We supply mountain huts, masts and building sites that lorries cannot reach, and a helicopter costs too much for loads of this size. We want to build and sell a coaxial quadcopter delivery drone: electric, with four pairs of rotors.

1. Volume: 100 a year.
2. Payload: 150 kg, slung on a line from a hook. The load may snatch at three times its weight. The hook must let go under full pull, by remote and by hand.
3. Full thrust at least 1.4 times the loaded weight.
4. Six minutes of hover at full load, with a fifth of the charge left.
5. Our chargers and field generator are planned for 66.6 V nominal batteries and 47 kW in a full-load hover.
6. If one motor fails, it must still land under control. It may drop the load.
7. Ready to fly without cargo: 100 kg, so that four people can carry it.
8. No battery over 12 kg; one person changes it without tools.
9. It flies from a 3.6 m square platform.
10. It travels in a van bay 1.7 m by 1.7 m and 1.0 m high. Two people make it ready without tools, and parts they move stay put on a 10 degree slope.
11. Landing on rough ground: stones 60 mm high between the feet, and a drifting touchdown with the whole weight on one side and 500 N sideways.
12. Rain and dust: IP55.
13. Cost: 30,000 euros each in parts and labour, with tooling repaid within 300 aircraft.

The maker is a general engineering shop with machining, sheet work, welding and printing. Its regular suppliers cast, forge, extrude, mould, bend tube, wind springs, lay up composites and finish metal.

The designer's answer:

**What has to be lifted**

I first add up the aircraft: packs 43 kg, pods and rotors 43, arm roots 9, frame and hook 13, landing gear and trays 6, cables 7. Before rounding, that is about 122 kg against the 100 wanted, so mass presses on every later choice. Loaded, it weighs 272 kg, or 2,670 N: 667 N for each pod.

Rotor size comes next. A 56 inch rotor sweeps 1.59 m², and the ideal power for 667 N through one such disc is 8.7 kW, or 35 kW for four. The 47 kW allowed then asks for 74 % from blades, motors and controllers together. That is ambitious for coaxial pairs. At 48 inches the same efficiency would need 55 kW. At 64 inches, neighbouring tips would pass about 40 mm apart and the stowed blades would overrun the van bay. With 56 inches the tips clear by about 245 mm.

Hover takes 5.9 kW from each motor. At about 2,190 rpm, with some 6 % lost in controller and motor, that is 24 N m. I choose a direct-drive outrunner of 7 kW and 31 N m, 42 N m at peak, so there is no reducer. I take full thrust as 610 N from an upper rotor and 440 N from a lower one: 1,050 N a pod. Two 6004 bearings carry each rotor.

The lower motors lean 3 degrees about their arms. Their sideways thrust, 280 N × sin 3° × 1.22 m = 18 N m, adds to the rotor's own reaction, so yaw grows by about three quarters at the lower rotors for the price of a wedge-shaped plate.

**Four packs, and a frame drawn round two of them**

Two large packs would each hold 18 kg of cells, which fails the 12 kg limit. Four packs of 28 Ah come to about 10.8 kg each and hold 7.5 kWh together. Two stand inside the frame and two on low side trays. Guide pins allow each pack one way round only, and two captive knob screws hold it.

The frame is a rectangle of 50.8 by 82.55 by 2.5 mm box tubes in 6061, whose opening just takes two packs side by side. The tubes also carry the cables. At full thrust a side beam sees at most 1,050 N × 0.864 m = 910 N m at its pad bolts. With the holes taken out, that is 73 MPa.

Welding the corners would be cheapest, but a weld zone in 6061 yields near 115 MPa, and I estimate 160 MPa at the corner's worst notch. So each corner is a milled block whose two closed spigots are bonded and screwed into the beams. Castings or forgings would need tools, which 400 corners a year repay slowly.

**An arm that folds but carries 600 N m**

Full thrust puts 1,050 N × 0.572 m = 600 N m on the fold. Arms that pull off would need a connector for two motors' current, and could be left behind. A level hinge would put the lift on the latch: 600 N m over the 93 mm between the middles of the fork's cheeks is 6.5 kN, too much for a lever closed by hand. I therefore stand the hinge pin upright. Lift then loads the 12 mm steel pin in shear at 57 MPa, and the latch only keeps the arm from swinging. If a pod's lower rotor stops, the upper one's 42 N m pulls at the latch, 123 mm from the hinge, with 340 N. The claw draws the joint shut with about 650 N, and goes 7 degrees past centre.

Front arms fold back 140 degrees. Rear arms fold forward 120 and lie outside them. Disc springs under the hinge nut give friction, so a folded arm stays put.

The tubes are carbon, 70 by 66 mm. At the root socket's mouth they see 1,050 N × 0.825 m over 7,060 mm³, or 123 MPa. Aluminium tubes of that size would add 1.7 kg to the aircraft. Fork and knuckle are milled from 7075.

**Power through a moving joint**

Hover draws 706 A, or 176 A from each pack. Every pack feeds two copper bars in the nose, and every motor has its own 150 A fuse there, so a short costs one motor. Each motor's pair runs in one length from nose to controller, inside beams and arm. At the fold the leads wind onto a saddle of 25 mm radius and draw 75 mm from a coil in the outer tube. A shock cord pulls them back.

**The hook's path**

A snatch is 3 × 1,470 N = 4.4 kN. The hook, bought and rated at 5 kN, has a jaw that the load itself throws open once a solenoid or the hand knob trips it. It hangs with its load cell on two crossed pins under a 38.1 by 50.8 mm cross beam. Over 389 mm between posts the bending is 429 N m, or 72 MPa, below the weld zone's 115.

**Standing on rough ground**

Each side stands on one bent tube with two feet, its middle arched up. Nearer the feet the tube slopes down, and on plain rubber shoes it would run only 10 mm above the floor there. So each shoe sits under a stiff core that lifts the tube by 55 mm, to clear 65; rubber alone could fold over sideways at that height. The four cores are hollow and add about 0.5 kg.

In the drifting landing each leg of the loaded side takes 600 N down and 250 N sideways, about 240 N m at the leg plate. I size the welded socket there for 260 N m, which is 72 MPa. The bent tube is weaker: at the socket's mouth it sees about 210 N m over 1,037 mm³, or 203 MPa against a yield of 240. The same landing can twist a core on its tube with 250 N × 79 mm + 600 N × 16 mm = 29 N m. At the tube's radius of 14.3 mm that is 1 kN on each of the core's two M4 bolts, or about 130 MPa in shear.

**What a hundred a year can pay for**

The pod bracket holds tube, two motors and two controllers. Milled from solid it would start as a 5.2 kg block, so it is sawn from its own extrusion, and so are motor plates, heat sinks and shoe cores. Trays, bay and pack cases are laser-cut and bent. The flat rear covers are cut from sheet without a tool. Screens, split tees, front covers and nose are moulded. The nose's mould is the hardest to justify at this volume. Small ASA pieces are printed. Blades, tubes, stators, controllers, hook and most electronics are bought.

**Building and mending it**

Frame, hanger and bay come first, then the arms with their leads drawn in. The leads are led round the open corners by hand, before the leg plates close these from below. Blades and packs go on last. In service the nose's floor comes off as a hatch, and the bars' fuses and lugs are screwed from below. A motor's leads are unscrewed there and can be drawn out with the outer arm.

**Check against the brief**

- Volume: the processes suit 100 a year.
- Payload and snatch: met by calculation, 72 MPa in the load beam and a 5 kN hook. Release under load is to be tested.
- Thrust: 4,200 / 2,670 = 1.57, if the rotors give their estimated thrust; to be tested.
- Hover time: 80 % of 7.5 kWh at 47 kW gives 7.6 minutes; to be tested with the power.
- Supply: 66.6 V is met. The 47 kW is to be tested.
- Motor failure: without cargo a pod needs 300 N, which one rotor can give. Control is to be tested.
- Mass: missed, about 122 kg. With the packs off it is about 79 kg to carry. Cells for just six minutes would save about 8 kg (36 kg × 1.6 / 7.6) and still leave 114. Will the buyer accept about 122 kg, if four people carry it with the packs off?
- Battery: met, about 10.8 kg, held by hand knobs.
- Platform: met, 3.10 by 3.22 m over the blade tips.
- Van bay: met, about 1.47 by 1.51 m and 0.88 m high.
- Setting up: levers and blades need no tools. The time with two people, and the slope, are to be tested; I estimate 13 N m of hinge friction against 10 needed. The rotors have no brake, and on that slope their folded blades can turn them with about 0.2 N m. If the magnets' pull on the stator doesn't hold that, each rotor needs a strap to its pod.
- Rough ground: the clearance is met, the drifting landing isn't shown yet. Over 60 mm stones the tubes clear 65 mm near the feet (79 mm to the tube's middle, less its radius of 14) and 129 mm under the arches. In the drifting landing tube and socket stay below yield, but the leg plate and its M5 screws must still be calculated for the 240 N m.
- IP55: to be tested. Packs and plugs are sealed and controllers potted, but frame and nose only shed rain and drain. The motors are open to their cooling air, so sealed windings and sealed bearings must be specified first.
- Cost: not costed. Extruded pods, bent sheet, sawn beams and tool-free rear covers serve it. Quotes are needed to settle both the 30,000 euros and whether 300 aircraft repay the tooling.

One more trade-off is mine: the packs' 25 mm² leads run at 7 A/mm² in hover to save weight, so their heating needs a full-length flight test. Before release, and before anyone flies it, they must carry 706 / 3 = 235 A, as with one pack lost, for six minutes on the ground; if they grow hotter than their insulation is rated for, they must be thicker, and heavier.

design.py (build123d, millimetres) builds the pieces and their assembly, and ends with product, the parts list, where each made piece names the folder of its shop programs. Part 1 of 5:

FILE: design.py
"""Coaxial X8 cargo drone: four folding arms, eight 56 inch rotors, four battery packs, 150 kg on the hook."""

import math
from collections import defaultdict
from typing import NamedTuple

from build123d import *


# ---------------------------------------------------------------- layout (the nose points to -y)
ARM_Z = 689  # arm axes above the floor
ROOT_X, ROOT_Y = 232, 294  # centres of the four root faces
FOLD_AT, POD_AT = 280, 852  # along an arm, from its root face
TUBE_D, TUBE_WALL, TUBE_SEAT = 70, 2, 70.3  # carbon tube, and its seat with room for the bond line
TUBE_PIN_HOLE = 6.1  # for bonded cross pins

# ---------------------------------------------------------------- frame
BEAM_W, BEAM_H, BEAM_WALL = 50.8, 82.55, 2.5
BEAM_INSET, BEAM_END = 25, 100  # a beam's outer face and its end, from the root face's centre
FRAME_X, FRAME_Y = ROOT_X - BEAM_INSET, ROOT_Y - BEAM_INSET
SIDE_BEAM_L, END_BEAM_L = 2 * (ROOT_Y - BEAM_END), 2 * (ROOT_X - BEAM_END)
STUB_W, CORNER_R, ROOM_R = 93, 7, 8.5
SPIGOT_L, SPIGOT_WALL, SPIGOT_R, SPIGOT_LEAD = 40, 8, 2, 1
SPIGOT_PLAY = 0.4  # a side, for the scatter of the tube's bore; epoxy fills it
SPIGOT_WAY_L, SPIGOT_WAY_R = 55, 7.5  # a spigot is a closed box, whose floor takes the arm's moment into the beam's lower wall
CORNER_SKIN, CORNER_FRONT, CORNER_ROOM, CORNER_BAY = 3.2, 18, 74, (42, 51, 84)  # the room widens behind the screws
SPIGOT_W, SPIGOT_H = (size - 2 * (BEAM_WALL + SPIGOT_PLAY) for size in (BEAM_W, BEAM_H))
BEAM_SCREWS = [(along, z) for along in (9, 31) for z in (-24, 24)]  # from the beam's end
SOLE_SCREW_AT, SOLE_SCREW_Y = SPIGOT_L / 2, (SPIGOT_W - SPIGOT_WALL) / 2
NOSE_SCREW_AT = 76  # behind the root face
CORNER_POCKET, CORNER_POCKET_DEPTH = [(-72, 40), (-18, 40), (-28, 21), (-54, 21)], 3  # along and across the arm
CORNER_SLOT_AT, CORNER_SLOT, CORNER_SLOT_DEPTH, CORNER_VENT_AT = -42, (28, 11), 1.5, -15
ROOT_SPIGOT_D, ROOT_SPIGOT_L, ROOT_LIP, ROOT_THROAT = 76, 58, 6, 62
ROOT_FLANGE, ROOT_BOSS_D, ROOT_BOSS_L, ROOT_FILLET = (91, 80, 11), 77, 27, 3
ROOT_SCREWS = [(y, z) for y in (-37, 37) for z in (-31, 31)]
ROOT_PIN_AT = -9
LEG_PLATE_T = 9.53
HARNESS_WINDOW, LEAD_WINDOW = (175, 61, 8), (58, 26, 6)  # length, width, corner radius

# ---------------------------------------------------------------- folding joint (x from the fold, the latch on +y)
HINGE_Y, HINGE_D = -30, 12
FOLD_ANGLE, REAR_FOLD_ANGLE = 140, 120  # the rear arms fold less, and lie outside the front ones
REST_FACE, REST_H = (22, 28.5), 56  # where a rear arm's knuckle meets its rest
FORK_START, FORK_FLARE, FORK_FULL, FORK_END = -143, -137, -58, 89
FORK_SLEEVE_R, FORK_CONE_R, FORK_W, FORK_H, FORK_TIP_H, FORK_GAP, FORK_SLOT_R = 40, 64, 48, 52, 47, 41, 10
FORK_SEAT_END, FORK_THROAT, FORK_PIN_AT = -50, 64, -131
FORK_EDGE = ((14, -41), (FORK_END, 28))  # the slanted edge that the knuckle's ledges close on
FORK_RIB, FORK_FLOOR, FORK_ROOT_FLOOR, FORK_CELL_R = 3.5, 43.5, 39, 3
KNUCKLE_TAIL, KNUCKLE_COLLAR, KNUCKLE_END = -22, 56, 103
KNUCKLE_R, KNUCKLE_SIDE, KNUCKLE_CHEEK, KNUCKLE_TAIL_R = 39.4, 44, 40, 10
KNUCKLE_SEAT_END, KNUCKLE_THROAT, KNUCKLE_PIN_AT = 14, 62, (36, -16)  # the pin stands aside of the folded leads
WAIST_FROM, WAIST_Y, WAIST_Z, WAIST_R, BACK_POCKET = 16, -33, 20, 6.5, 5
BUSH_D, BUSH_L, BUSH_FLANGE_D, BUSH_FLANGE_T = 16, 14, 22, 1.55
DISC_SPRING, DISC_CONE = (12.2, 25, 1.5), 0.25  # DIN 2093 A 25, pressed down from 0.55: two give 4.3 kN, and the hinge 13 N m of friction
THROAT_WALL, SADDLE_R, SADDLE_H = 2, 25, 44  # the leads fold round the saddle at 3.6 diameters
ANCHOR_END, ANCHOR_WALL, ANCHOR_POST, JAW_THICK, ANCHOR_SCREW_Z, LEAD_SQUEEZE = -31, 3.4, 12, 7, 24.5, 0.8  # the clamp on the leads in the fork
HINGE_HEAD_D, HINGE_HEAD_T, HINGE_FLATS, HINGE_THREAD, HINGE_THREAD_L = 22, 4, 19, 10, 17
LEVER_AT, LEVER_OPEN, LATCH_PIN = (80, 65), 38, 8
LEVER_L, LEVER_BACK, LEVER_HUB_R, LEVER_H = 132, -13, 6.5, 32
STRIKE_REACH, STRIKE_WAY, CLAW_PAST = 14, -47, 7  # the claw goes 7 degrees past centre
STRIKE_D, STRIKE_SQUEEZE = 12, 0.3  # a spring sleeve: it draws the arm shut with 650 N, and the handle takes 60 to 80 N
STRIKE_THROW, STRIKE_JOURNAL, STRIKE_THREAD, STRIKE_HEAD = 0.7, 10, (6, 10), (8, 6)  # an eccentric sets that squeeze; its thread, and its head's flats and height
CLAW_R, CLAW_H, CLAW_TIP, LEVER_NOTCH = 24.5, 10, 4, (7, 24)
LEVER_POCKETS = [(-30, 34, 15), (-105, 26, 11)]  # place, length and depth, in its back
EAR_R, EAR_IN, EAR_OUT = 7, 10.5, 21
CATCH_AT, CATCH_OPEN, CATCH_PIN, KEEPER_D = (-76, 2), 16, 4, 5  # in the lever
BUTTON_X, BUTTON_Y, BUTTON_H, HOOK_H = (-11, 23), (-3.5, 7.5), 14, 9
SPRING_AT, SPRING_D, SPRING_WIRE, SPRING_COILS, SPRING_FREE, SPRING_SEAT_D = 15.5, 7, 0.7, 6, 19, 7.5
SPRING_SEATS = (3, 5)  # depths in lever and catch
BARB_PLAY, CATCH_LEDGE_X, PIN_PRESS = 0.3, -5, 0.03

# ---------------------------------------------------------------- pod (x from the rotor axis)
POD_BACK, POD_FRONT, POD_TUBE_END, POD_BOLT_AT = -78, 52, 20, -64
POD_W, POD_WALL, POD_DECK, POD_RAIL, POD_LIP, POD_RING_R = 55, 5, 40, 54, 68, 37.7
POD_NOTCH, POD_ROOM = 20, (86, 74)  # half height of the cable notch ahead of the tube, and the room in which the leads turn
POD_WINDOW_AT, POD_WINDOW, POD_CORNER_R = -29, (62, 36), 8.5  # in the side walls, behind the controllers
POD_STOCK = 0.6  # left on the extrusions where they are machined to fit
RAIL_SCREWS_X, RAIL_SCREW_Z = (-36, 36), 6
COVER_SCREWS = [(y, z) for y in (-50, 50) for z in (-34, 34)]
COVER_OUTLINE = [(34, 54.5), (50, 42), (65, 42), (81, 20)]  # one quarter
COVER_T, COVER_WALL, COVER_DEPTH, COVER_SKIRT, BADGE_D = 3, 2.6, 9, 25, 54
COVER_DIMPLES, COVER_DIMPLE_D = [(y, z) for y in (-38, 38) for z in (-39, 39)], 5
ESC_X, ESC_T, ESC_H = (-77, 24), 23, 68
TERMINALS, TERMINALS_Y, TERMINALS_X = (24, 12, 40), 6, {1: 32, 0: 37, -1: 42}  # under the front cover; plus, signal and minus
ESC_SCREWS = [(x, z) for x in (-70.25, 12) for z in (-24, 24)]
SINK_T, FIN_H, FIN_T, FIN_PITCH, FINS, SINK_H = 3.5, 21, 2, 9.5, 8, 74
PLATE_L, PLATE_W, PLATE_DECK, PLATE_BAR = 100, 99.8, 6, 13
PLATE_T, WEDGE_T, CANT = 14, 16, 3

# ---------------------------------------------------------------- motor (z from its foot)
FOOT_D, FOOT_T, FOOT_RIM_D, FOOT_RIM_T, PILOT_D, PILOT_L, FOOT_CIRCLE = 88, 9, 92, 2, 50, 2, 72
FOOT_POCKET = (34.5, 40, 12, 6.5)  # radius, degrees, width and depth, between the screws
SCREEN_D, SCREEN_Z, SCREEN_T, SCREEN_SLOTS = 146, 14, 1.6, 40
BEARING = (20, 42, 12)
BEARING_Z, BEARING_SHOULDER_D = (12, 52), 37
STATOR_ID, STATOR_OD, STATOR_Z, STATOR_L, WINDING_L, STATOR_SLOTS = 108, 138, 32, 30, 6, 36
DRUM_Z, DRUM_COLLAR_D, DRUM_WALL, TOWER_R, SPOKES, SPOKE_T = 29, 112, 2.5, 24, 6, 3
CAN_D, CAN_BORE, CAN_Z, CAN_L, CAN_LEDGE_D = 150, 147, 16, 64, 146
MAGNET_ID, MAGNET_Z, MAGNET_L, POLES = 139.2, 30, 34, 42
CAP_D, CAP_T, MOTOR_H, CAP_SKIRT, CAP_SPIGOT, CAP_HUB_D = 174, 2, 88, 6, 6, 46
FAN_SLOTS, FAN_SLOT_W, FAN_RIB = 18, 10, (3, 4)
SHAFT_HEAD_D, SHAFT_HEAD_T, SHAFT_TOP, SHAFT_SCREW_Z = 25, 3, 73, 45
HUB_CIRCLE, HUB_PILOT_D, HUB_PILOT_L = 34, 16, 2
HUB_W, HUB_T, HUB_POST, HUB_WINDOW, CLAMP_T, BLADE_AT = 42, 11, 22, 13, 8, 46
LUG_R, LUG_L, LUG_T, FRICTION_D, FRICTION_T = 20, 28, 14, 36, 1
NECK_END, NECK_SECTION = 66, (16, 5)  # the lug tapers away into the aerofoil
WAVE_WASHER, WAVE_GAP = (10.5, 20, 0.5), 0.7  # 2 high when free, pressed into the gap and drawn flat: it keeps a blade's friction
BLADE_Z = HUB_T + FRICTION_T + LUG_T / 2
CLAMP_Z = HUB_T + 2 * FRICTION_T + LUG_T + WAVE_GAP
CAMBER, FULL_CAMBER_PITCH, TRAILING_T = 0.06, 7, 1.8  # the camber fades out with the pitch, toward the flat lug
BLADE_ROWS = [  # span from the pivot, leading edge, trailing edge, pitch angle, thickness, rise
    (26, 18, -18, 0, 12, 0), (42, 19, -21, 3, 11, 0), (58, 22, -29, 9, 10, 0.3), (80, 26, -40, 15, 9.2, 1.3),
    (110, 29, -50, 19, 8.7, 2.5), (150, 30, -56, 19, 8.5, 3), (200, 30, -56, 17, 8.2, 2.8), (260, 29, -54, 15, 7.7, 2.5),
    (330, 27, -50, 13, 7, 2), (400, 24, -46, 11, 6.1, 2), (470, 19, -41, 10, 5.2, 2), (530, 15, -38, 9, 4.5, 2),
    (580, 10, -36, 8, 3.9, 2), (618, 5, -36, 8, 3.5, 2), (645, -1, -38, 7, 3.2, 2), (665, -9, -41, 7, 3, 2)]
BLADE_PIN_D, BLADE_PIN_HEAD, BLADE_PIN_FLATS, BLADE_THREAD, BLADE_THREAD_L = 10, (16, 3), 12, 8, 14
BLADE_BUSH = (BLADE_PIN_D, 14, LUG_T - 0.2)  # bore, outside, length
ROTOR_PHASE = {"front left": (1, 8), "rear left": (-6, -7), "rear right": (-2, -3), "front right": (-4, -7)}  # upper, lower

# ---------------------------------------------------------------- packs, bay, hangers, trays
PACK_L, PACK_W, PACK_H, PACK_T, LID_T, PACK_BEND_R = 290, 208, 246, 0.91, 1.21, 1.5
LID_FLANGE, LID_SCREWS_X, LID_SCREW_DROP = 16, (-105, -35, 35, 105), 9
LID_GAP, PACK_SEAM_Y = 1, 20  # sealant fills the gap, whatever the bends and welds make of it
VENT_AT, VENT_HOLE = (20, -45), 12
GUARD_L, GUARD_H, GUARD_T, GUARD_TAB = 33, 26, 3, (20, 24)
GLAND_Y, GLAND_PITCH, GLAND_HOLE = 76, 35, 16
PACK_NUTS, PACK_PINS = ([(x, y) for x in (-122, 122)] for y in (-30, 60))  # uneven, so that a pack seats one way round only
PACK_NUT, PACK_BUSH, PACK_HEAD_T = (9, 12.7, 17), (10, 14, 13), 0.8  # body, head and length; the heads lie 2.2 above the guards' soles
GUIDE_PIN, GUIDE_PLAY, GUIDE_LEAD = (6, 12, 6.5), 0.5, 1  # across, long, and its hole in the seat
RETAINER, KNOB, KNOB_REACH = (10, 14, 15), (26, 18, 26), 15  # nose, barrel and drop; across, high and drop; the screw's tip above the seat
CELLS, BMS, CELL_PAD_T, CELL_POCKET = (280, 198, 180), (200, 110, 24), 3, (14, 15)
CUSHION, CUSHION_Z = (140, 60, 6), 140  # foam, squeezed by a third between cells and wall
BAY_W, BAY_L, BAY_Z, BAY_T, BAY_FLANGE, SHEET_BEND_R = 299, 430.4, 506, 1.52, 24, 2
BAY_SCREWS_Y, BAY_SLOT, BAY_SLOT_Z = (-145, 0, 145), (52, 20), 61
BAY_PACK_Y = PACK_W / 2 + GUARD_T + 0.5
BAY_WINDOW_H, BAY_WINDOW_Z, BAY_RIB = 54, 180, 30  # behind the beams
POST_W, POST_WALL, POST_FOOT = 25.4, 1.6, 167
OUTRIGGER_W, OUTRIGGER_WALL, OUTRIGGER_L = 19.05, 1.6, 223  # under the trays
SLEEVE_D, SLEEVE_WALL, SLEEVE_BORE = 15.875, 2.5, 12.2  # drilled out after welding
LOAD_BEAM_W, LOAD_BEAM_H, LOAD_BEAM_WALL, LOAD_BEAM_Z = 38.1, 50.8, 2.5, 477
POST_Y, POST_X, POST_TOP = (LOAD_BEAM_W + POST_W) / 2, FRAME_X - POST_W / 2, ARM_Z - BEAM_H / 2 - 0.5
PAD_T, PAD_W, PAD_DROP, SOCKET_DROP = 18, 92, 80, 8
PAD_BEAM_Z, PAD_POST_Z = (31, -32), (-52, -71)  # bolts, from the arm axes
TOP_PAD, TOP_PAD_Y = (114, 44, 20), 247
SIDE_PAD_POCKET, TOP_PAD_POCKET, PAD_SKIN = (23, 48, 27), (47, 13, 36), 3  # place and size, in their backs
TIE_PLATE_Z, TIE_PLATE_T, TIE_BOLT_Z = (451, 531), 3.04, 517
TRAY_Z, TRAY_W, TRAY_L, TRAY_RIM, TRAY_T, TRAY_PACK_X = 195, 228, 340, 27, 1.9, 321
GATE_H, GATE_BAR, GATE_SILL, GATE_BOLTS_Z = 128, 17, 44, (203, 287)
SOCKET_FLANGE, SOCKET_BODY, PLUG_H, LEAD_PITCH = (78, 42, 4), (56, 24, 26), 86, 15
SOCKET_SCREWS = [(x, y) for x in (-34, 34) for y in (-14, 14)]
GIMBAL_Z, HOOK_Z, HOOK_GAP, HOOK_OPEN, HOOK_SPEED = 403, 359, 14, 80, 55

# ---------------------------------------------------------------- landing gear
GEAR_D, GEAR_WALL, GEAR_BEND_R = 28.575, 2, 63.5
GEAR_X, GEAR_Z, SPLAY, RAKE, RAMP = 297, 79, 11.5, 19.5, 44
TOE_Y, HEEL_Y, ARCH_H, SHOE_Y, TEE_H = 408, 197, 66, 272, 228  # the arch stays 16 under the outriggers
LEG_SOCKET_D, LEG_SOCKET_WALL, LEG_SOCKET_L, LEG_GAP, LEG_BOLT_AT = 38.1, 4.6, 82, 10, 50
BAR_D, BAR_WALL, BAR_GAP = 22.225, 1.5, 20
TEE_WALL, TEE_L, TEE_REACH, TEE_SLIT, TEE_LUG_X, TEE_LUG_Z, TEE_BAR_SCREWS = 3, 62, 66, 0.4, -24, 21, (34, 55)
SHOE_L, SHOE_W, SHOE_TOP, SHOE_SEAT, SHOE_BOLT_X, SHOE_CAP_L = 84, 38, -2, 18, 31, 80
SHOE_RISE, SHOE_CORE_W, SHOE_SCREW_X = 55, 35, 18  # a core under the tube lifts it clear of stones 60 high

# ---------------------------------------------------------------- nose (y from the front beam's face, z from the arm axes)
NOSE_WALL, NOSE_EDGE_R, NOSE_BACK_Y, NOSE_DRAFT, NOSE_BACK_T = 2.5, 8, 44, 0.6, 0.91
PROW = [(36, -150, -85), (53, -179, 47), (69, -119, 101), (69.5, -10, 111), (70, 70, 112.5), (92, -126, 47), (102, -10, 47), (104, 70, 47), (102, 70, -88), (76, -110, -85.5)]
WINGS = [(70, -147, 46), (170, -89, 46), (189, -64, 46), (194, 70, 46), (65, -131, -72), (165, -73, -72), (178, -50, -72), (183, 70, -74)]
WING_ROOF = [(70, -92), (184, -46), (189, 70)]
COLLAR = [(66, -30, 107), (98, 22, 108.5), (100, 70, 109.5), (119, 70, 48), (116, 26, 48), (96, -50, 48)]
NOSE_RIM = [(-170, -67.4), (-146, -67), (-116, -53), (80, -50.5)]  # its lower edge, from the side
NOSE_NOTCH, NOSE_WINDOW = (142, -9), (62, 4)
DOME_AT, DOME_D, DOME_TOP_D, DOME_H, DOME_WALL = (156, -12), 54, 49, 48, 2
STANDOFFS, STANDOFF_X = (18, 15), 122  # on the corner blocks and on the shelf
SHELF_T, SHELF_SCREWS = 2.28, [(x, y) for x in (-84, 84) for y in (11, 31)]  # all inside the nose
SHELF_OUTLINE = [(36, -143), (66, -117), (130, -76), (130, -12), (96, 38), (74, 38), (74, -11)]
CHEEK_X, CHEEK_T, CHEEK_SCREWS_Y, CHEEK_FRONT = 96, 10, (-16, -66), [(-102, 12), (-78, -24, 6)]
CHEEK_GAP = 3  # to the front beam, for the heads of its screws
BUS_W, BUS_T, BUS_SEAT = 15.875, 9.525, 7
PLUS_AT, MINUS_AT = (-75, -8), (-90, 21)  # a bar's middle and its underside: every screw is reached from below
BUS_WAYS = [(6, 15), (5, 13.5), (5, 13.5)] * 2 + [(4, 12)]  # screw and width, from the middle outward: twice a pack and an arm's two motors, then a feed
FUSE_SPAN, FUSE_BODY, FUSE_TAB = 30, (12, 14, 8), (11, 41, 1)
RAIL_W, RAIL_LIP, RAIL_RIB = 14, 3, (1.3, 3)
BUS_COVER, BUS_COVER_T = [(-84, -17), (-102, 38.5)], 1.5  # the tops of its two walls
BOARD, BOARD_Y, BOARD_STANDOFF = (104, 68, 1.6), -50, 8
BOARD_HOLES = [(s * x, y) for x, y in ((30, -29), (39.5, 29)) for s in (-1, 1)]
BOARD_PORTS_Y, PILOT_PORTS_X, PILOT_PORT_Y, FEED_PORT_X = [(k - 2) * 12.5 for k in range(5)], (-17, 0, 17), 28, 38.5
FEED_FUSE, FEED_RING_T, RADIO_PORT = (7, 30), 0.8, (38.5, 6.25)
PILOT_BOX, PILOT_Y, DAMPER_H = (60, 40, 22), -108, 8
DAMPERS = [(x, y) for x in (-22, 22) for y in (-13, 13)]
RADIO_BOX, RADIO_Y = (64, 34, 20), -106
LINK_AT, LINK_ANTENNA = (56, -116), (10, 35)  # under the nose's floor
RISER_X, FLOOR_T, HOOK_LEAD_X, RADIO_LEAD_X, GROMMET_HOLE = 73, 1.52, (62, 70), 42, 14
RISER_Y, RISER_SLOT, TRIM_T, TRIM_LIP = -52, (16, 70, 7.5), 0.8, 2

# ---------------------------------------------------------------- cables
HEAVY, BRANCH, PHASE, SIGNAL, COAX, FEED, CORD = 10, 8, 6, 4, 3, 2, 5
TUBE_LANE, ARM_LEADS_Z = 10, (6.5, 15)  # an arm's two pairs pass beside its cross pins, minus above plus, the signal lead between them

# ---------------------------------------------------------------- standard parts and holes
PITCH = {3: 0.5, 4: 0.7, 5: 0.8, 6: 1, 8: 1.25, 10: 1.5, 12: 1.75}
CLEARANCE = {3: 3.4, 4: 4.5, 5: 5.5, 6: 6.6, 8: 9, 10: 11, 12: 13}
CAP_HEAD = {3: (5.5, 2.5), 4: (7, 3), 5: (8.5, 4), 6: (10, 5), 8: (13, 6)}  # across, key
BUTTON_HEAD = {3: (5.7, 1.65, 2), 4: (7.6, 2.2, 2.5), 5: (9.5, 2.75, 3), 6: (10.5, 3.3, 4)}  # across, high, key
LOCKNUT = {4: (7, 3.2, 5), 6: (10, 5.2, 7), 8: (13, 6.8, 9.2), 10: (16, 8.4, 11.4)}  # flats, hexagon, high
THIN_NUT, INSERT = (10, 3), {4: (5, 6), 5: (6.4, 9.5)}  # M6: flats and height; heat-set inserts: across and long
INSERT_HEAD = {5: (7.9, 1.1)}  # across, high; an insert's knurl, which melts into its hole, is left out
WASHER = {8: (8.4, 16, 1.6), 10: (10.5, 20, 2)}
SHOULDER_SCREW = {10: (16, 7, 8, 13), 12: (18, 9, 10, 16)}  # ISO 7379: head across and high, thread and its length
PAN_HEAD = {2.9: (5.5, 2.4)}
RIVET_NUT, RIVET_NUT_HEAD, RIVET_NUT_SHANK = {4: (6, 8.5), 5: (7, 9.5)}, 0.5, 3.5  # hole and length as set; a small countersunk head
CLINCH, CLINCH_SHANK = {3: (4.2, 6.3, 1.5), 4: (5.4, 7.9, 2)}, 0.9  # hole, across, high
DRAFT, LEAD_IN, ACCESS_D = 1, 0.5, 11.5  # ACCESS_D lets an M6 button head through the near wall of a tube
UP, DOWN = (0, 0, 1), (0, 0, -1)
STANDING = (Align.CENTER, Align.CENTER, Align.MIN)
HANGING = (Align.CENTER, Align.CENTER, Align.MAX)
SIDES = (-1, 1)


def sin(degrees):
    return math.sin(math.radians(degrees))


def cos(degrees):
    return math.cos(math.radians(degrees))


def tan(degrees):
    return math.tan(math.radians(degrees))


def polar(radius, degrees, about=(0, 0)):
    return (about[0] + radius * cos(degrees), about[1] + radius * sin(degrees))


def both_sides(half):
    """A closed outline from its half at +x."""
    return [*half, *((-x, *rest) for x, *rest in reversed(half))]


class Bore(NamedTuple):
    """A hole from its mouth along a way. kind: drill, ream, tap (through) or blind tap. lead: a chamfer at both ends. sink: one at the mouth."""
    at: tuple
    way: tuple
    d: float
    depth: float
    kind: str = "drill"
    lead: float = 0
    sink: float = 0


def bores(table):
    """Cuts the holes; a blind tapped one is drilled three pitches deeper than its thread."""
    for hole in table:
        with Locations(Plane(hole.at, z_dir=hole.way)):
            Cylinder(hole.d / 2, hole.depth, align=STANDING, mode=Mode.SUBTRACT)
            if chamfered := hole.lead or hole.sink:
                Cone(hole.d / 2 + chamfered, hole.d / 2, chamfered, align=STANDING, mode=Mode.SUBTRACT)
            if hole.lead:
                with Locations((0, 0, hole.depth)):
                    Cone(hole.d / 2, hole.d / 2 + hole.lead, hole.lead, align=HANGING, mode=Mode.SUBTRACT)
            if hole.kind == "blind tap":
                Cylinder(round(hole.d - PITCH[hole.d], 1) / 2, hole.depth + 3 * PITCH[hole.d], align=STANDING, mode=Mode.SUBTRACT)


def rivet_nut_hole(at, way, thread, wall):
    return Bore(at, way, RIVET_NUT[thread][0], wall, sink=RIVET_NUT_HEAD)


def outline(points, radius=0, plane=Plane.XY):
    """A polygon, its corners rounded; a point may name a radius of its own as a third value."""
    radii = [p[2] if len(p) > 2 else radius for p in points]
    with BuildSketch() as shape:
        with BuildLine():
            Polyline([p[:2] for p in points], close=True)
        make_face()
        for r in sorted(set(radii) - {0}):
            corners = [Vector(*p[:2]) for p, own in zip(points, radii) if own == r]
            fillet([v for v in shape.vertices() if any((Vector(v) - c).length < 1e-6 for c in corners)], r)
    face = shape.sketch.face()
    return plane * (face if face.normal_at().Z > 0 else -face)


def turned(profile, axis=Axis.Z, mode=Mode.ADD):
    """Revolves (radius, station) points about the Z or the X axis; a third value rounds that corner."""
    section = outline(profile, plane=Plane.XZ) if axis == Axis.Z else outline([(x, r, *rest) for r, x, *rest in profile])
    revolve(section, axis, mode=mode)


def strip(points, thickness, radius, plane=Plane.XY):
    """The section of bent sheet, from the corners of its middle line."""
    with BuildSketch() as section:
        with BuildLine():
            FilletPolyline(points, radius=radius + thickness / 2)
        trace(line_width=thickness)
    return plane * section.sketch


def cell(corners, rib, radius):
    """A convex pocket between ribs that are centred on the lines through its corners."""
    with BuildSketch() as pocket:
        add(outline(corners))
        offset(amount=-rib / 2 - radius, kind=Kind.INTERSECTION)
        offset(amount=radius)
    return pocket.sketch


def make_cap_screw(d, length):
    across, key = CAP_HEAD[d]
    with BuildPart() as screw:
        turned([(0, -length), (d / 2 - 0.4, -length), (d / 2, 0.4 - length), (d / 2, 0), (across / 2, 0), (across / 2, 0.9 * d), (across / 2 - 0.1 * d, d), (0, d)])
        with BuildSketch(Plane.XY.offset(d)):
            RegularPolygon(key / 2, 6, major_radius=False)
        extrude(amount=-0.55 * d, mode=Mode.SUBTRACT)
    return screw.part


def make_button_screw(d, length):
    across, high, key = BUTTON_HEAD[d]
    with BuildPart() as screw:
        turned([(0, -length), (d / 2 - 0.4, -length), (d / 2, 0.4 - length), (d / 2, 0), (across / 2, 0), (across / 2, 0.15 * high),
                (0.45 * across, 0.4 * high), (0.24 * across, high), (0, high)])
        with BuildSketch(Plane.XY.offset(high)):
            RegularPolygon(key / 2, 6, major_radius=False)
        extrude(amount=-0.6 * high, mode=Mode.SUBTRACT)
    return screw.part


def make_tapping_screw(d, length):
    across, high = PAN_HEAD[d]
    with BuildPart() as screw:
        turned([(0, -length), (0.1 * d, -length), (d / 2, 0.8 * d - length), (d / 2, 0), (across / 2, 0), (across / 2, 0.55 * high), (0.33 * across, high), (0, high)])
        with BuildSketch(Plane.XY.offset(high)):
            Rectangle(d, 0.2 * d)
            Rectangle(0.2 * d, d)
        extrude(amount=-high / 2, mode=Mode.SUBTRACT)
    return screw.part


def make_locknut(d):
    flats, hexagon, high = LOCKNUT[d]
    with BuildPart() as nut:
        with BuildSketch():
            RegularPolygon(flats / 2, 6, major_radius=False)
        extrude(amount=hexagon)
        with Locations((0, 0, hexagon)):
            Cone(0.47 * flats, 0.4 * flats, high - hexagon, align=STANDING)
        Hole(d / 2)
    return nut.part


def make_thin_nut():
    with BuildPart() as nut:
        with BuildSketch():
            RegularPolygon(THIN_NUT[0] / 2, 6, major_radius=False)
        extrude(amount=THIN_NUT[1])
        Hole(3)
    return nut.part


def make_shoulder_screw(d, length):
    across, high, thread_d, thread_l = SHOULDER_SCREW[d]
    r, tip = d / 2 - 0.02, -length - thread_l
    with BuildPart() as screw:
        turned([(0, tip), (thread_d / 2 - 0.6, tip), (thread_d / 2, tip + 0.6), (thread_d / 2, -length), (r, -length), (r, 0), (across / 2, 0), (across / 2, high - 1), (across / 2 - 1, high), (0, high)])
        with BuildSketch(Plane.XY.offset(high)):
            RegularPolygon(d / 4, 6, major_radius=False)
        extrude(amount=-0.55 * high, mode=Mode.SUBTRACT)
    return screw.part


def make_disc_spring():
    bore, across, thick = DISC_SPRING
    with BuildPart() as spring:
        turned([(bore / 2, DISC_CONE), (across / 2, 0), (across / 2, thick), (bore / 2, thick + DISC_CONE)])
    return spring.part


def make_rivet_nut(d):
    """Flush with the wall at z = 0. The bulge that setting raises behind the wall is left out"""
    hole, length = RIVET_NUT[d]
    with BuildPart() as nut:
        turned([(d / 2, -length), (hole / 2, -length), (hole / 2, -RIVET_NUT_HEAD), (hole / 2 + RIVET_NUT_HEAD, 0),
                (d / 2 + 0.4, 0), (d / 2 + 0.4, -RIVET_NUT_SHANK), (d / 2, -RIVET_NUT_SHANK)])
    return nut.part


def make_clinch_nut(d):
    hole, across, high = CLINCH[d]
    with BuildPart() as nut:
        turned([(d / 2, -CLINCH_SHANK), (hole / 2, -CLINCH_SHANK), (hole / 2, 0), (across / 2, 0), (across / 2, high), (d / 2, high)])
    return nut.part


def make_insert(d):
    across, length = INSERT[d]
    with BuildPart() as insert:
        Cylinder(across / 2, length, align=HANGING)
        if d in INSERT_HEAD:
            head, high = INSERT_HEAD[d]
            Cylinder(head / 2, high, align=HANGING)
        Hole(d / 2)
    return insert.part


def make_edge_trim(window, sheet):
    """A rubber channel round a window, whose sheet lies below z = 0."""
    long, wide, radius = window
    with BuildPart() as trim:
        for grow, low, high in ((TRIM_LIP, 0, TRIM_T), (0, -sheet, 0), (TRIM_LIP, -sheet - TRIM_T, -sheet)):
            with BuildSketch(Plane.XY.offset(low)):
                RectangleRounded(long + 2 * grow, wide + 2 * grow, radius + grow)
                RectangleRounded(long - 2 * TRIM_T, wide - 2 * TRIM_T, radius - TRIM_T, mode=Mode.SUBTRACT)
            extrude(amount=high - low)
    return trim.part


def make_ring(bore, across, high):
    with BuildPart() as ring:
        Cylinder(across / 2, high, align=STANDING)
        Hole(bore / 2)
    return ring.part


def make_dowel(d, length):
    with BuildPart() as pin:
        Cylinder(d / 2, length, align=STANDING)
        chamfer(pin.edges().filter_by(GeomType.CIRCLE), d / 10)
    return pin.part


# ================================================================ frame
def on_arm(along, across):
    """A corner block's (x, y) of a point given along and across its arm, which leaves at 45 degrees."""
    return ((along - across) * cos(45), (along + across) * cos(45))


def mirrored(half):
    """A corner's outline from its half toward the side beam."""
    return [*half, *((y, x, *rest) for x, y, *rest in reversed(half) if x != y)]


def corner_outline(reach):
    inner = -BEAM_INSET - BEAM_W
    return mirrored([on_arm(0, -STUB_W / 2), (-BEAM_INSET, -BEAM_INSET - STUB_W * cos(45), CORNER_R), (-BEAM_INSET, -reach), (inner, -reach), (inner, inner, CORNER_R)])


BEAM_MIDDLE = -BEAM_INSET - BEAM_W / 2
ARM_WAY = (-cos(45), -cos(45), 0)
SOLE_SCREWS = mirrored([on_arm(-34, -(STUB_W + CORNER_ROOM) / 4), *((BEAM_MIDDLE + s * SOLE_SCREW_Y, -BEAM_END - SOLE_SCREW_AT) for s in SIDES)])
CORNER_SOLE_TAPS = [Bore((x, y, -(BEAM_H if min(x, y) > -BEAM_END else SPIGOT_H) / 2), UP, 5, 17.5, "blind tap") for x, y in SOLE_SCREWS]
CORNER_ROOT_TAPS = [Bore((*on_arm(0, y), z), ARM_WAY, 8, 16, "blind tap") for y, z in ROOT_SCREWS]
CORNER_BEAM_TAPS = [hole for along, z in BEAM_SCREWS for hole in (
    Bore((BEAM_MIDDLE + SPIGOT_W / 2, -BEAM_END - along, z), (-1, 0, 0), 4, SPIGOT_WALL, "tap"),
    Bore((-BEAM_END - along, BEAM_MIDDLE + SPIGOT_W / 2, z), (0, -1, 0), 4, SPIGOT_WALL, "tap"))]
CORNER_TOP_HOLES = [Bore((*on_arm(along, 0), BEAM_H / 2), DOWN, 4, 6, kind) for along, kind in ((-NOSE_SCREW_AT, "tap"), (CORNER_VENT_AT, "drill"))]


def make_corner_block():
    """A tub, open below, with two hollow spigots; the cables pass through it from beam to beam and into the arm."""
    channel = SPIGOT_W / 2 - SPIGOT_WALL
    start, full, wide = CORNER_BAY
    outer, inner = BEAM_MIDDLE + channel, BEAM_MIDDLE - channel
    back = outer - wide * cos(45)
    room = mirrored([(*on_arm(-CORNER_FRONT, -CORNER_ROOM / 2), ROOM_R), (*on_arm(-start, -CORNER_ROOM / 2), ROOM_R), (*on_arm(-full, -wide / 2), ROOM_R),
                     (outer, back, ROOM_R), (inner, back, ROOM_R), (inner, inner, 19)])
    with BuildPart() as block:
        extrude(outline(corner_outline(BEAM_END)), BEAM_H / 2, both=True)
        for shoulder in (Plane((BEAM_MIDDLE, -BEAM_END, 0), (1, 0, 0), (0, -1, 0)), Plane((-BEAM_END, BEAM_MIDDLE, 0), (0, 1, 0), (-1, 0, 0))):
            with BuildSketch(shoulder):
                RectangleRounded(SPIGOT_W, SPIGOT_H, SPIGOT_R)
            extrude(amount=SPIGOT_L)
            chamfer(block.faces().sort_by(Axis(shoulder.origin, shoulder.z_dir))[-1].edges(), SPIGOT_LEAD)
            with BuildSketch(shoulder.offset(SPIGOT_L)):
                RectangleRounded(2 * channel, SPIGOT_H - 2 * CORNER_SKIN, SPIGOT_WAY_R)
            extrude(amount=-SPIGOT_WAY_L, mode=Mode.SUBTRACT)
        extrude(outline(room, plane=Plane.XY.offset(SPIGOT_H / 2 - CORNER_SKIN)), -BEAM_H, mode=Mode.SUBTRACT)
        bores([Bore((0, 0, 0), ARM_WAY, ROOT_SPIGOT_D, ROOT_SPIGOT_L + 2)])
        top = Plane.XY.offset(BEAM_H / 2).rotated((0, 0, 45))
        extrude([outline([(x, s * y) for x, y in CORNER_POCKET], 3.5, top) for s in SIDES], CORNER_POCKET_DEPTH, dir=DOWN, mode=Mode.SUBTRACT)
        with BuildSketch(top), Locations((CORNER_SLOT_AT, 0)):
            SlotOverall(*CORNER_SLOT)
        extrude(amount=-CORNER_SLOT_DEPTH, mode=Mode.SUBTRACT)
        bores(CORNER_SOLE_TAPS + CORNER_ROOT_TAPS + CORNER_BEAM_TAPS + CORNER_TOP_HOLES)
    return block.part


def beam_end_holes(length):
    face = [Bore((s * (length / 2 - along), -BEAM_W / 2, z), (0, 1, 0), CLEARANCE[4], BEAM_WALL) for s in SIDES for along, z in BEAM_SCREWS]
    sole = [Bore((s * (length / 2 - SOLE_SCREW_AT), t * SOLE_SCREW_Y, -BEAM_H / 2), UP, CLEARANCE[5], BEAM_WALL) for s in SIDES for t in SIDES]
    return face + sole


BAY_SCREW_X = BAY_W / 2 + BAY_FLANGE - 7
TOP_PAD_OFFSET = FRAME_Y - BEAM_W / 2 - TOP_PAD_Y
SIDE_BEAM_NUTS = [rivet_nut_hole((x, FRAME_X - BEAM_W / 2 - BAY_SCREW_X, BEAM_H / 2), DOWN, 4, BEAM_WALL) for x in BAY_SCREWS_Y]
REAR_BEAM_NUTS = [rivet_nut_hole((x, y + TOP_PAD_OFFSET, BEAM_H / 2), DOWN, 4, BEAM_WALL) for x, y in SOCKET_SCREWS]
FRONT_BEAM_NUTS = [*REAR_BEAM_NUTS, *(rivet_nut_hole((x, y - BEAM_W / 2, BEAM_H / 2), DOWN, 4, BEAM_WALL) for x, y in SHELF_SCREWS)]
SIDE_BEAM_HOLES = [*beam_end_holes(SIDE_BEAM_L), *SIDE_BEAM_NUTS,
                   *(Bore((s * POST_Y, -t * BEAM_W / 2, z), (0, t, 0), d, BEAM_WALL) for s in SIDES for z in PAD_BEAM_Z for t, d in ((1, CLEARANCE[6]), (-1, ACCESS_D)))]
REAR_BEAM_HOLES = beam_end_holes(END_BEAM_L) + REAR_BEAM_NUTS
FRONT_BEAM_HOLES = beam_end_holes(END_BEAM_L) + FRONT_BEAM_NUTS


def box_tube(length, wide, high, wall):
    with BuildPart() as tube:
        with BuildSketch(Plane.YZ):
            Rectangle(wide, high)
            Rectangle(wide - 2 * wall, high - 2 * wall, mode=Mode.SUBTRACT)
        extrude(amount=length / 2, both=True)
    return tube.part


def make_side_beam():
    """Along x, its outer face toward -y."""
    with BuildPart() as beam:
        add(box_tube(SIDE_BEAM_L, BEAM_W, BEAM_H, BEAM_WALL))
        with BuildSketch(Plane.XZ), Locations((0, -SOCKET_DROP)):
            RectangleRounded(*LEAD_WINDOW)
        extrude(amount=BEAM_W, mode=Mode.SUBTRACT)
        bores(SIDE_BEAM_HOLES)
    return beam.part


def end_beam(holes, harness):
    with BuildPart() as beam:
        add(box_tube(END_BEAM_L, BEAM_W, BEAM_H, BEAM_WALL))
        with BuildSketch(), Locations((0, TOP_PAD_OFFSET)):
            RectangleRounded(*LEAD_WINDOW)
        extrude(amount=BEAM_H, mode=Mode.SUBTRACT)
        if harness:
            with BuildSketch(Plane.XZ):
                RectangleRounded(*HARNESS_WINDOW)
            extrude(amount=BEAM_W, mode=Mode.SUBTRACT)
        bores(holes)
    return beam.part


def make_front_beam():
    return end_beam(FRONT_BEAM_HOLES, harness=True)


def make_rear_beam():
    return end_beam(REAR_BEAM_HOLES, harness=False)


LEG_PLATE_HOLES = [Bore((x, y, 0), UP, CLEARANCE[5], LEG_PLATE_T) for x, y in SOLE_SCREWS]


def make_leg_plate():
    """Closes the corner block from below, and carries the leg socket."""
    with BuildPart() as plate:
        with BuildSketch():
            add(outline(corner_outline(BEAM_END + SOLE_SCREW_AT + 10), 3))
            with Locations(Location(on_arm(0, 0), 45)):
                Rectangle(40, 2 * STUB_W, mode=Mode.SUBTRACT)
        extrude(amount=LEG_PLATE_T)
        bores(LEG_PLATE_HOLES)
    return plate.part


# ---------------------------------------------------------------- battery bay, hangers, trays
BAY_H = ARM_Z + BEAM_H / 2 - BAY_Z


def seat_holes(pack, sheet):
    """For the hold-downs and guide pins under a pack that stands so on a sheet."""
    return [Bore(tuple((pack * Pos(x, y)).position), DOWN, d, sheet, kind) for spots, d, kind in ((PACK_NUTS, RETAINER[0], "ream"), (PACK_PINS, GUIDE_PIN[2], "drill")) for x, y in spots]


BAY_HOLES = [hole for turn in (0, 180) for hole in seat_holes(Rot(0, 0, turn) * Pos(0, BAY_PACK_Y), BAY_T)]


def bay_windows(wall):
    long = wall / 2 - 2 * BAY_RIB
    with BuildSketch() as windows, Locations((0, BAY_WINDOW_Z)), GridLocations(long + BAY_RIB, 0, 2, 1):
        RectangleRounded(long, BAY_WINDOW_H, 12)
    return windows.sketch


def make_bay_cradle():
    """Hangs on the side beams by its flanges; z = 0 is the top of its floor."""
    x, t = (BAY_W + BAY_T) / 2, BAY_T / 2
    half = [(x, -t), (x, BAY_H + t), (BAY_W / 2 + BAY_FLANGE, BAY_H + t)]
    with BuildPart() as cradle:
        extrude(strip([(-u, v) for u, v in reversed(half)] + half, BAY_T, SHEET_BEND_R, Plane.XZ), BAY_L / 2, both=True)
        with BuildSketch():
            with Locations([(0, s * BAY_PACK_Y) for s in SIDES]), GridLocations(0, 108, 1, 2):
                RectangleRounded(210, 70, 12)  # drains and vents
            with Locations([(s * BAY_SCREW_X, y) for s in SIDES for y in BAY_SCREWS_Y]):
                SlotOverall(CLEARANCE[4] + 2, CLEARANCE[4])  # takes up the scatter of four bends
        extrude(amount=BAY_H + 5, both=True, mode=Mode.SUBTRACT)
        with BuildSketch(Plane.YZ), Locations([(s * 152, BAY_SLOT_Z) for s in SIDES]):
            SlotOverall(*BAY_SLOT)
        extrude(amount=BAY_W, both=True, mode=Mode.SUBTRACT)
        extrude(Plane.YZ * bay_windows(BAY_L), BAY_W, both=True, mode=Mode.SUBTRACT)
        bores(BAY_HOLES)
    return cradle.part


def make_bay_end():
    """It laps half of the cradle's edge, so that the corner weld lies inside the outline."""
    x = BAY_W / 2 + BAY_T / 2
    with BuildPart() as panel:
        with BuildSketch():
            add(outline(both_sides([(x, -BAY_T / 2, SHEET_BEND_R + BAY_T / 2), (x, BAY_H - 4, 2)])))
            with Locations((0, BAY_SLOT_Z)), GridLocations(60, 0, 5, 1):
                SlotOverall(BAY_SLOT[0] - 4, BAY_SLOT[1], mode=Mode.SUBTRACT)
            add(bay_windows(BAY_W), mode=Mode.SUBTRACT)
        extrude(amount=BAY_T)
    return panel.part


POST_NUTS = [rivet_nut_hole((z - POST_FOOT, 0, -POST_W / 2), UP, 5, POST_WALL) for z in (*GATE_BOLTS_Z, TIE_BOLT_Z)]
POST_HOLES = [*POST_NUTS, *(Bore((ARM_Z + z - POST_FOOT, 0, -t * POST_W / 2), (0, 0, t), d, POST_WALL) for z in PAD_POST_Z for t, d in ((1, CLEARANCE[6]), (-1, ACCESS_D)))]
LOAD_BEAM_HOLES = [Bore((0, -LOAD_BEAM_W / 2, 0), (0, 1, 0), 16, LOAD_BEAM_W, lead=2)]  # chamfered for the sleeve's welds


def make_hanger_post():
    """Along x from its foot, its outer face toward -z."""
    length = POST_TOP - POST_FOOT
    with BuildPart() as post:
        with Locations((length / 2, 0, 0)):
            add(box_tube(length, POST_W, POST_W, POST_WALL))
        bores(POST_HOLES)
    return post.part


def make_load_beam():
    with BuildPart() as beam:
        add(box_tube(2 * FRAME_X, LOAD_BEAM_W, LOAD_BEAM_H, LOAD_BEAM_WALL))
        bores(LOAD_BEAM_HOLES)
    return beam.part


def make_load_sleeve():
    """Carries the screw on which the load cell swings."""
    return make_ring(SLEEVE_BORE, SLEEVE_D, LOAD_BEAM_W)


def make_outrigger():
    """Stands out from a post's foot, and carries a tray."""
    with BuildPart() as outrigger:
        add(box_tube(OUTRIGGER_L, OUTRIGGER_W, OUTRIGGER_W, OUTRIGGER_WALL))
    return outrigger.part


def make_tie_plate():
    """Ties a pair of posts and closes the load beam's end; y = 0 is the line of its bolts."""
    low, high = (z - TIE_BOLT_Z for z in TIE_PLATE_Z)
    with BuildPart() as plate:
        with BuildSketch():
            add(outline(both_sides([(POST_Y + POST_W / 2, low), (POST_Y + POST_W / 2, high)]), 3))
            with GridLocations(2 * POST_Y, 0, 2, 1):
                Circle(CLEARANCE[5] / 2, mode=Mode.SUBTRACT)
        extrude(amount=TIE_PLATE_T)
    return plate.part


PAD_BACK_TAPS = [Bore((s * POST_Y, z, 0), UP, 6, 12, "blind tap") for s in SIDES for z in PAD_BEAM_Z + PAD_POST_Z]
PAD_FACE_TAPS = [Bore((x, y - SOCKET_DROP, PAD_T), DOWN, 4, 9, "blind tap") for x, y in SOCKET_SCREWS]


def make_side_pad():
    """Carries a side socket, and hangs a pair of posts on the side beam; z = 0 lies on the beam."""
    with BuildPart() as pad:
        with BuildSketch():
            add(outline(both_sides([(PAD_W / 2, -PAD_DROP), (PAD_W / 2, BEAM_H / 2 - 1)]), 3))
            with Locations((0, -SOCKET_DROP)):
                RectangleRounded(*LEAD_WINDOW, mode=Mode.SUBTRACT)
            with Locations((0, -PAD_DROP)):
                RectangleRounded(2 * POST_Y - 20, 84, 6, mode=Mode.SUBTRACT)
        extrude(amount=PAD_T)
        with BuildSketch(), Locations((0, SIDE_PAD_POCKET[0])):
            RectangleRounded(*SIDE_PAD_POCKET[1:], 6)
        extrude(amount=PAD_T - PAD_SKIN, mode=Mode.SUBTRACT)
        bores(PAD_BACK_TAPS + PAD_FACE_TAPS)
    return pad.part

TOP_PAD_HOLES = [Bore((x, y, TOP_PAD[2]), DOWN, CLEARANCE[4], TOP_PAD[2]) for x, y in SOCKET_SCREWS]


def make_top_pad():
    with BuildPart() as pad:
        with BuildSketch():
            RectangleRounded(*TOP_PAD[:2], 5)
            RectangleRounded(*LEAD_WINDOW, mode=Mode.SUBTRACT)
        extrude(amount=TOP_PAD[2])
        with BuildSketch(), GridLocations(2 * TOP_PAD_POCKET[0], 0, 2, 1):
            RectangleRounded(*TOP_PAD_POCKET[1:], 5)
        extrude(amount=TOP_PAD[2] - PAD_SKIN, mode=Mode.SUBTRACT)
        bores(TOP_PAD_HOLES)
    return pad.part


TRAY_X = FRAME_X + TRAY_T + TRAY_W / 2
TRAY_HOLES = seat_holes(Pos(TRAY_PACK_X - TRAY_X, 0) * Rot(0, 0, 90), TRAY_T)


def make_tray():
    """A pan with three rims down, its fourth edge against the gate; z = 0 is the top that the pack stands on."""
    t, relief = TRAY_T / 2, SHEET_BEND_R + TRAY_T + 1
    x, y = TRAY_W / 2 - t, TRAY_L / 2 - t
    with BuildPart() as tray:
        extrude(strip([(-TRAY_W / 2, -t), (x, -t), (x, -TRAY_RIM)], TRAY_T, SHEET_BEND_R, Plane.XZ), TRAY_L / 2 - relief, both=True)
        extrude(strip([(-y, -TRAY_RIM), (-y, -t), (y, -t), (y, -TRAY_RIM)], TRAY_T, SHEET_BEND_R, Plane.YZ), TRAY_W / 2 - relief, both=True)
        with BuildSketch(), Locations((TRAY_PACK_X - TRAY_X, 0)), GridLocations(122, 0, 2, 1):
            RectangleRounded(66, 210, 12)  # drains and vents, which open as a slit under the pack's edge
        extrude(amount=-TRAY_T, mode=Mode.SUBTRACT)
        bores(TRAY_HOLES)
    return tray.part


def make_tray_gate():
    """The railing behind a tray, with a slanted brace to each outer corner; x = 0 lies on the posts, z = 0 at the tray's lower edge."""
    y, t, floor = (TRAY_L + TRAY_T) / 2, TRAY_T / 2, TRAY_Z - TRAY_RIM
    slope = (GATE_H - TRAY_RIM) / (TRAY_W - GATE_BAR)
    with BuildPart() as gate:
        extrude(strip([(TRAY_W, -y), (t, -y), (t, y), (TRAY_W, y)], TRAY_T, SHEET_BEND_R), GATE_H, dir=UP)
        wing = [(-1, 0), (GATE_BAR + 4, 0), (GATE_BAR + 4, GATE_H - GATE_BAR - 4 * slope, 4), (TRAY_W - 4, TRAY_RIM - GATE_BAR + 4 * slope, 2),
                (TRAY_W - 4, TRAY_RIM + 4 * slope, 2), (GATE_BAR, GATE_H), (-1, GATE_H)]
        extrude(outline(wing, plane=Plane.XZ), TRAY_L, both=True, mode=Mode.INTERSECT)
        with BuildSketch(Plane.YZ):
            wide, high = y - GATE_BAR - POST_Y - POST_W / 2, GATE_H - GATE_BAR - GATE_SILL
            with Locations([(s * (y - GATE_BAR - wide / 2), GATE_SILL + high / 2) for s in SIDES]):
                RectangleRounded(wide, high, 4)
            with Locations((0, GATE_SILL + high / 2)):
                RectangleRounded(LOAD_BEAM_W, high, 4)
            RectangleRounded(2 * POST_Y + OUTRIGGER_W + 8, 2 * (TRAY_RIM - TRAY_T), 3)  # straddles the outriggers and their welds
            with Locations([(s * POST_Y, z - floor) for s in SIDES for z in GATE_BOLTS_Z]):
                Circle(CLEARANCE[5] / 2)
        extrude(amount=TRAY_T, mode=Mode.SUBTRACT)
    return gate.part


def make_guide_pin():
    """Clinched in a pack's seat, it leads the pack onto its hold-downs; z = 0 is the sheet's underside"""
    d, long, hole = GUIDE_PIN
    with BuildPart() as pin:
        turned([(0, -0.4), (hole / 2 + 0.8, -0.4), (hole / 2 + 0.8, 0), (hole / 2, 0), (hole / 2, 1.4), (d / 2, 1.4), (d / 2, long - 3), (d / 2 - 1.2, long), (0, long)])
    return pin.part


def make_retainer(sheet):
    """Pressed into a pack's seat from below, where it clinches. It keeps the screw, its return spring and its ratchet, and its nose meets the pack's nut; z = 0 is the sheet's top"""
    (nose, barrel, drop), top = RETAINER, GUARD_T - PACK_HEAD_T
    with BuildPart() as retainer:
        turned([(3.1, -drop), (barrel / 2, -drop), (barrel / 2, -sheet), ((nose + PIN_PRESS) / 2, -sheet), ((nose + PIN_PRESS) / 2, top), (3.1, top)])
    return retainer.part


def make_knob_screw():
    """Its ratchet lets it be undone only while the knob is pressed in; z = 0 is the top of the pack's seat"""
    (across, high, drop), (_, barrel, seat) = KNOB, RETAINER
    with BuildPart() as screw:
        turned([(0, -drop), (across / 2, -drop, 2), (across / 2, high - drop), (barrel / 2 + 0.1, high - drop), (barrel / 2 + 0.1, -seat), (2.3, -seat),
                (2.3, 2), (3, 3), (3, KNOB_REACH - 0.6), (2.4, KNOB_REACH), (0, KNOB_REACH)])
        with BuildSketch(), PolarLocations(across / 2 + 2, 8):
            Circle(4)
        extrude(amount=-drop, mode=Mode.SUBTRACT)
    return screw.part


# ---------------------------------------------------------------- cargo hook
CELL_GAP, CELL_W, CELL_SEAT, CELL_EAR_R, CELL_PIN = LOAD_BEAM_W + 1.5, 54.6, 40, 12, (12, 55)  # it swings 35 degrees each way under the beam
CELL_BODY_D, CELL_BODY_Z = 40, (-60, -46)
EYE_T, EYE_R, EYE_W, EYE_PIN = 14, 11, 29.6, (10, 30)
HOOK_BODY, HOOK_BOTTOM, HOOK_THROAT = (124, 36, 47), -16, 22
HOOK_ARM, HOOK_HUB_R, HOOK_JAW_T, HOOK_JAW_TOP, HOOK_JOURNAL, HOOK_KNOB = 15, 7.5, 12, 5, 8, (16, 12)
HOOK_SHOULDER = Vector(HOOK_BODY[1] / 2, GIMBAL_Z - HOOK_Z - HOOK_BOTTOM - HOOK_BODY[2])  # beside and below the eye; it meets the load cell's body
HOOK_SWING = round(math.degrees(math.atan2(HOOK_SHOULDER.Y, HOOK_SHOULDER.X) + math.asin((LOAD_BEAM_Z + CELL_BODY_Z[0] - GIMBAL_Z) / HOOK_SHOULDER.length)), 1)


def make_load_cell():
    """The link of a gimbal: its upper clevis swings on the load beam about y, and the hook in its lower one about x; z = 0 is the upper axis."""
    (low, high), eye = CELL_BODY_Z, GIMBAL_Z - LOAD_BEAM_Z
    with BuildPart() as load_cell:
        extrude(outline(both_sides([(CELL_EAR_R, high, 0), (CELL_EAR_R, CELL_EAR_R, CELL_EAR_R - 1)]), plane=Plane.XZ), CELL_W / 2, both=True)
        gap = both_sides([(CELL_GAP / 2, -CELL_SEAT), (CELL_GAP / 2, CELL_EAR_R - 2), (CELL_GAP / 2 + 2, CELL_EAR_R)])
        extrude(outline(gap, plane=Plane.YZ), CELL_EAR_R, both=True, mode=Mode.SUBTRACT)
        with Locations((0, 0, low)):
            Cylinder(CELL_BODY_D / 2, high - low, align=STANDING)
        extrude(outline(both_sides([(EYE_R, eye - EYE_R, EYE_R - 1), (EYE_R, low, 0)]), plane=Plane.YZ), EYE_W / 2, both=True)
        with Locations((0, 0, low)):
            Box(EYE_T + 1, CELL_BODY_D, 3 * EYE_R, align=HANGING, mode=Mode.SUBTRACT)
        bores([Bore((0, -CELL_W / 2, 0), (0, 1, 0), CELL_PIN[0], CELL_W), Bore((-EYE_W / 2, 0, eye), (1, 0, 0), EYE_PIN[0], EYE_W)])
    return load_cell.part


def make_hook_case():
    """A fork for the line's eye: the gearmotor that shuts the jaw lies toward -x, the sear with its solenoid and hand knob toward +x; z = 0 is the jaw's pivot."""
    long, wide, high = HOOK_BODY
    top, eye, throat = HOOK_BOTTOM + high, GIMBAL_Z - HOOK_Z, HOOK_GAP / 2
    with BuildPart() as case:
        extrude(outline(both_sides([(throat, HOOK_THROAT, 6), (throat, HOOK_BOTTOM, 3), (long / 2, HOOK_BOTTOM, 6), (long / 2, top, 6)]), plane=Plane.XZ), wide / 2, both=True)
        extrude(outline(both_sides([(EYE_R, top, 0), (EYE_R, eye + EYE_R, EYE_R - 1)]), plane=Plane.YZ), EYE_T / 2, both=True)
        back, tip = -HOOK_ARM - HOOK_HUB_R - 1, HOOK_ARM + 1.5
        slot = [(back, HOOK_BOTTOM), (tip, HOOK_BOTTOM), (tip, HOOK_JAW_TOP + 0.1), (0, HOOK_JAW_TOP + 0.1), (0, HOOK_HUB_R + 1), (back, HOOK_HUB_R + 1)]
        extrude(outline(slot, plane=Plane.XZ), HOOK_JAW_T / 2 + 0.2, both=True, mode=Mode.SUBTRACT)
        with Locations(Plane.YZ.offset(long / 2)):
            Cone(HOOK_KNOB[0] / 4, HOOK_KNOB[0] / 2, HOOK_KNOB[1], align=STANDING)
        bores([Bore((-HOOK_ARM, -wide / 2, 0), (0, 1, 0), HOOK_JOURNAL + 0.06, wide), Bore((-EYE_T / 2, 0, eye), (1, 0, 0), EYE_PIN[0] + 0.1, EYE_T)])
    return case.part


def make_hook_jaw():
    """The line hangs on it beside its pivot, so that the load itself throws it open once the sear under its tip is tripped."""
    with BuildPart() as jaw:
        with BuildSketch(Plane.XZ):
            add(outline([(-HOOK_ARM, -HOOK_HUB_R), (0, -HOOK_HUB_R, 6), (HOOK_ARM, -3, 1), (HOOK_ARM, HOOK_JAW_TOP, 1), (-HOOK_ARM, HOOK_JAW_TOP)]))
            with Locations((-HOOK_ARM, 0)):
                Circle(HOOK_HUB_R)
        extrude(amount=HOOK_JAW_T / 2, both=True)
        with Locations((-HOOK_ARM, 0, 0)):
            Cylinder(HOOK_JOURNAL / 2, HOOK_BODY[1], rotation=(90, 0, 0))
    return jaw.part


# ---------------------------------------------------------------- battery pack (z = 0 under its case)
LID_SCREW_Z = PACK_H - LID_SCREW_DROP
CELLS_Z, BMS_Z, BMS_Y = PACK_T + CELL_PAD_T, PACK_T + CELL_PAD_T + CELLS[2], GLAND_Y - 36
LID_SIZE = [size - 2 * (PACK_T + LID_GAP) for size in (PACK_L, PACK_W)]
LID_RELIEF, LID_PILOT = PACK_BEND_R + LID_T + 1, 2.3
BMS_SCREWS = [(x, y) for x in (-90, 90) for y in (-45, 45)]
BMS_POSTS_Y, BMS_POST = (-20, -50), (16, 8, 12)  # plus and minus, on its centre line
GLANDS = [(k * GLAND_PITCH, GLAND_Y) for k in (-1, 0, 1)]


def lid_screw_holes(z, d, through):
    """Along the -y side and in the +x side: through that wall, or right across the pack."""
    return [*(Bore((x, -PACK_W / 2, z), (0, 1, 0), d, PACK_W if through else PACK_T) for x in LID_SCREWS_X), Bore((PACK_L / 2, 0, z), (-1, 0, 0), d, PACK_L if through else PACK_T)]


def make_pack_wall():
    """A long side and part of each short one; two of them are butt-welded into a case."""
    x, y = (PACK_L - PACK_T) / 2, (PACK_W - PACK_T) / 2
    with BuildPart() as wall:
        extrude(strip([(-x, -PACK_SEAM_Y), (-x, -y), (x, -y), (x, PACK_SEAM_Y)], PACK_T, PACK_BEND_R), PACK_H - PACK_T, dir=UP)
        bores(lid_screw_holes(LID_SCREW_Z - PACK_T, 3.2, through=False))
    return wall.part


PACK_FLOOR_HOLES = [Bore((x, y, 0), UP, d, PACK_T) for spots, d in ((PACK_NUTS, PACK_NUT[0]), (PACK_PINS, PACK_BUSH[0] + 0.2)) for x, y in spots]


def make_pack_floor():
    with BuildPart() as floor:
        with BuildSketch():
            RectangleRounded(PACK_L, PACK_W, PACK_BEND_R + PACK_T)
        extrude(amount=PACK_T)
        bores(PACK_FLOOR_HOLES)
    return floor.part


def blind_bush_outside(body, head, length):
    return [(head / 2, -PACK_HEAD_T), (head / 2, 0), (body / 2, 0), (body / 2, length - LEAD_IN), (body / 2 - LEAD_IN, length)]


def make_pack_nut():
    """A closed rivet nut with a seal under its head, for a hold-down. The bulge that setting raises behind the floor is left out"""
    floor = PACK_NUT[2] - 1.5
    with BuildPart() as nut:
        turned([*blind_bush_outside(*PACK_NUT), (0, PACK_NUT[2]), (0, floor), (3, floor), (3, RIVET_NUT_SHANK), (3.4, RIVET_NUT_SHANK), (3.4, -PACK_HEAD_T)])
    return nut.part


GUIDE_BORE, GUIDE_FLOOR = GUIDE_PIN[0] + GUIDE_PLAY, PACK_BUSH[2] - 3


def make_guide_bush():
    """Blind, and bonded tight in the pack's floor; it takes a guide pin"""
    with BuildPart() as bush:
        turned([*blind_bush_outside(*PACK_BUSH), (0, PACK_BUSH[2]), (0, GUIDE_FLOOR), (GUIDE_BORE / 2, GUIDE_FLOOR), (GUIDE_BORE / 2, GUIDE_LEAD - PACK_HEAD_T), (GUIDE_BORE / 2 + GUIDE_LEAD, -PACK_HEAD_T)])
    return bush.part
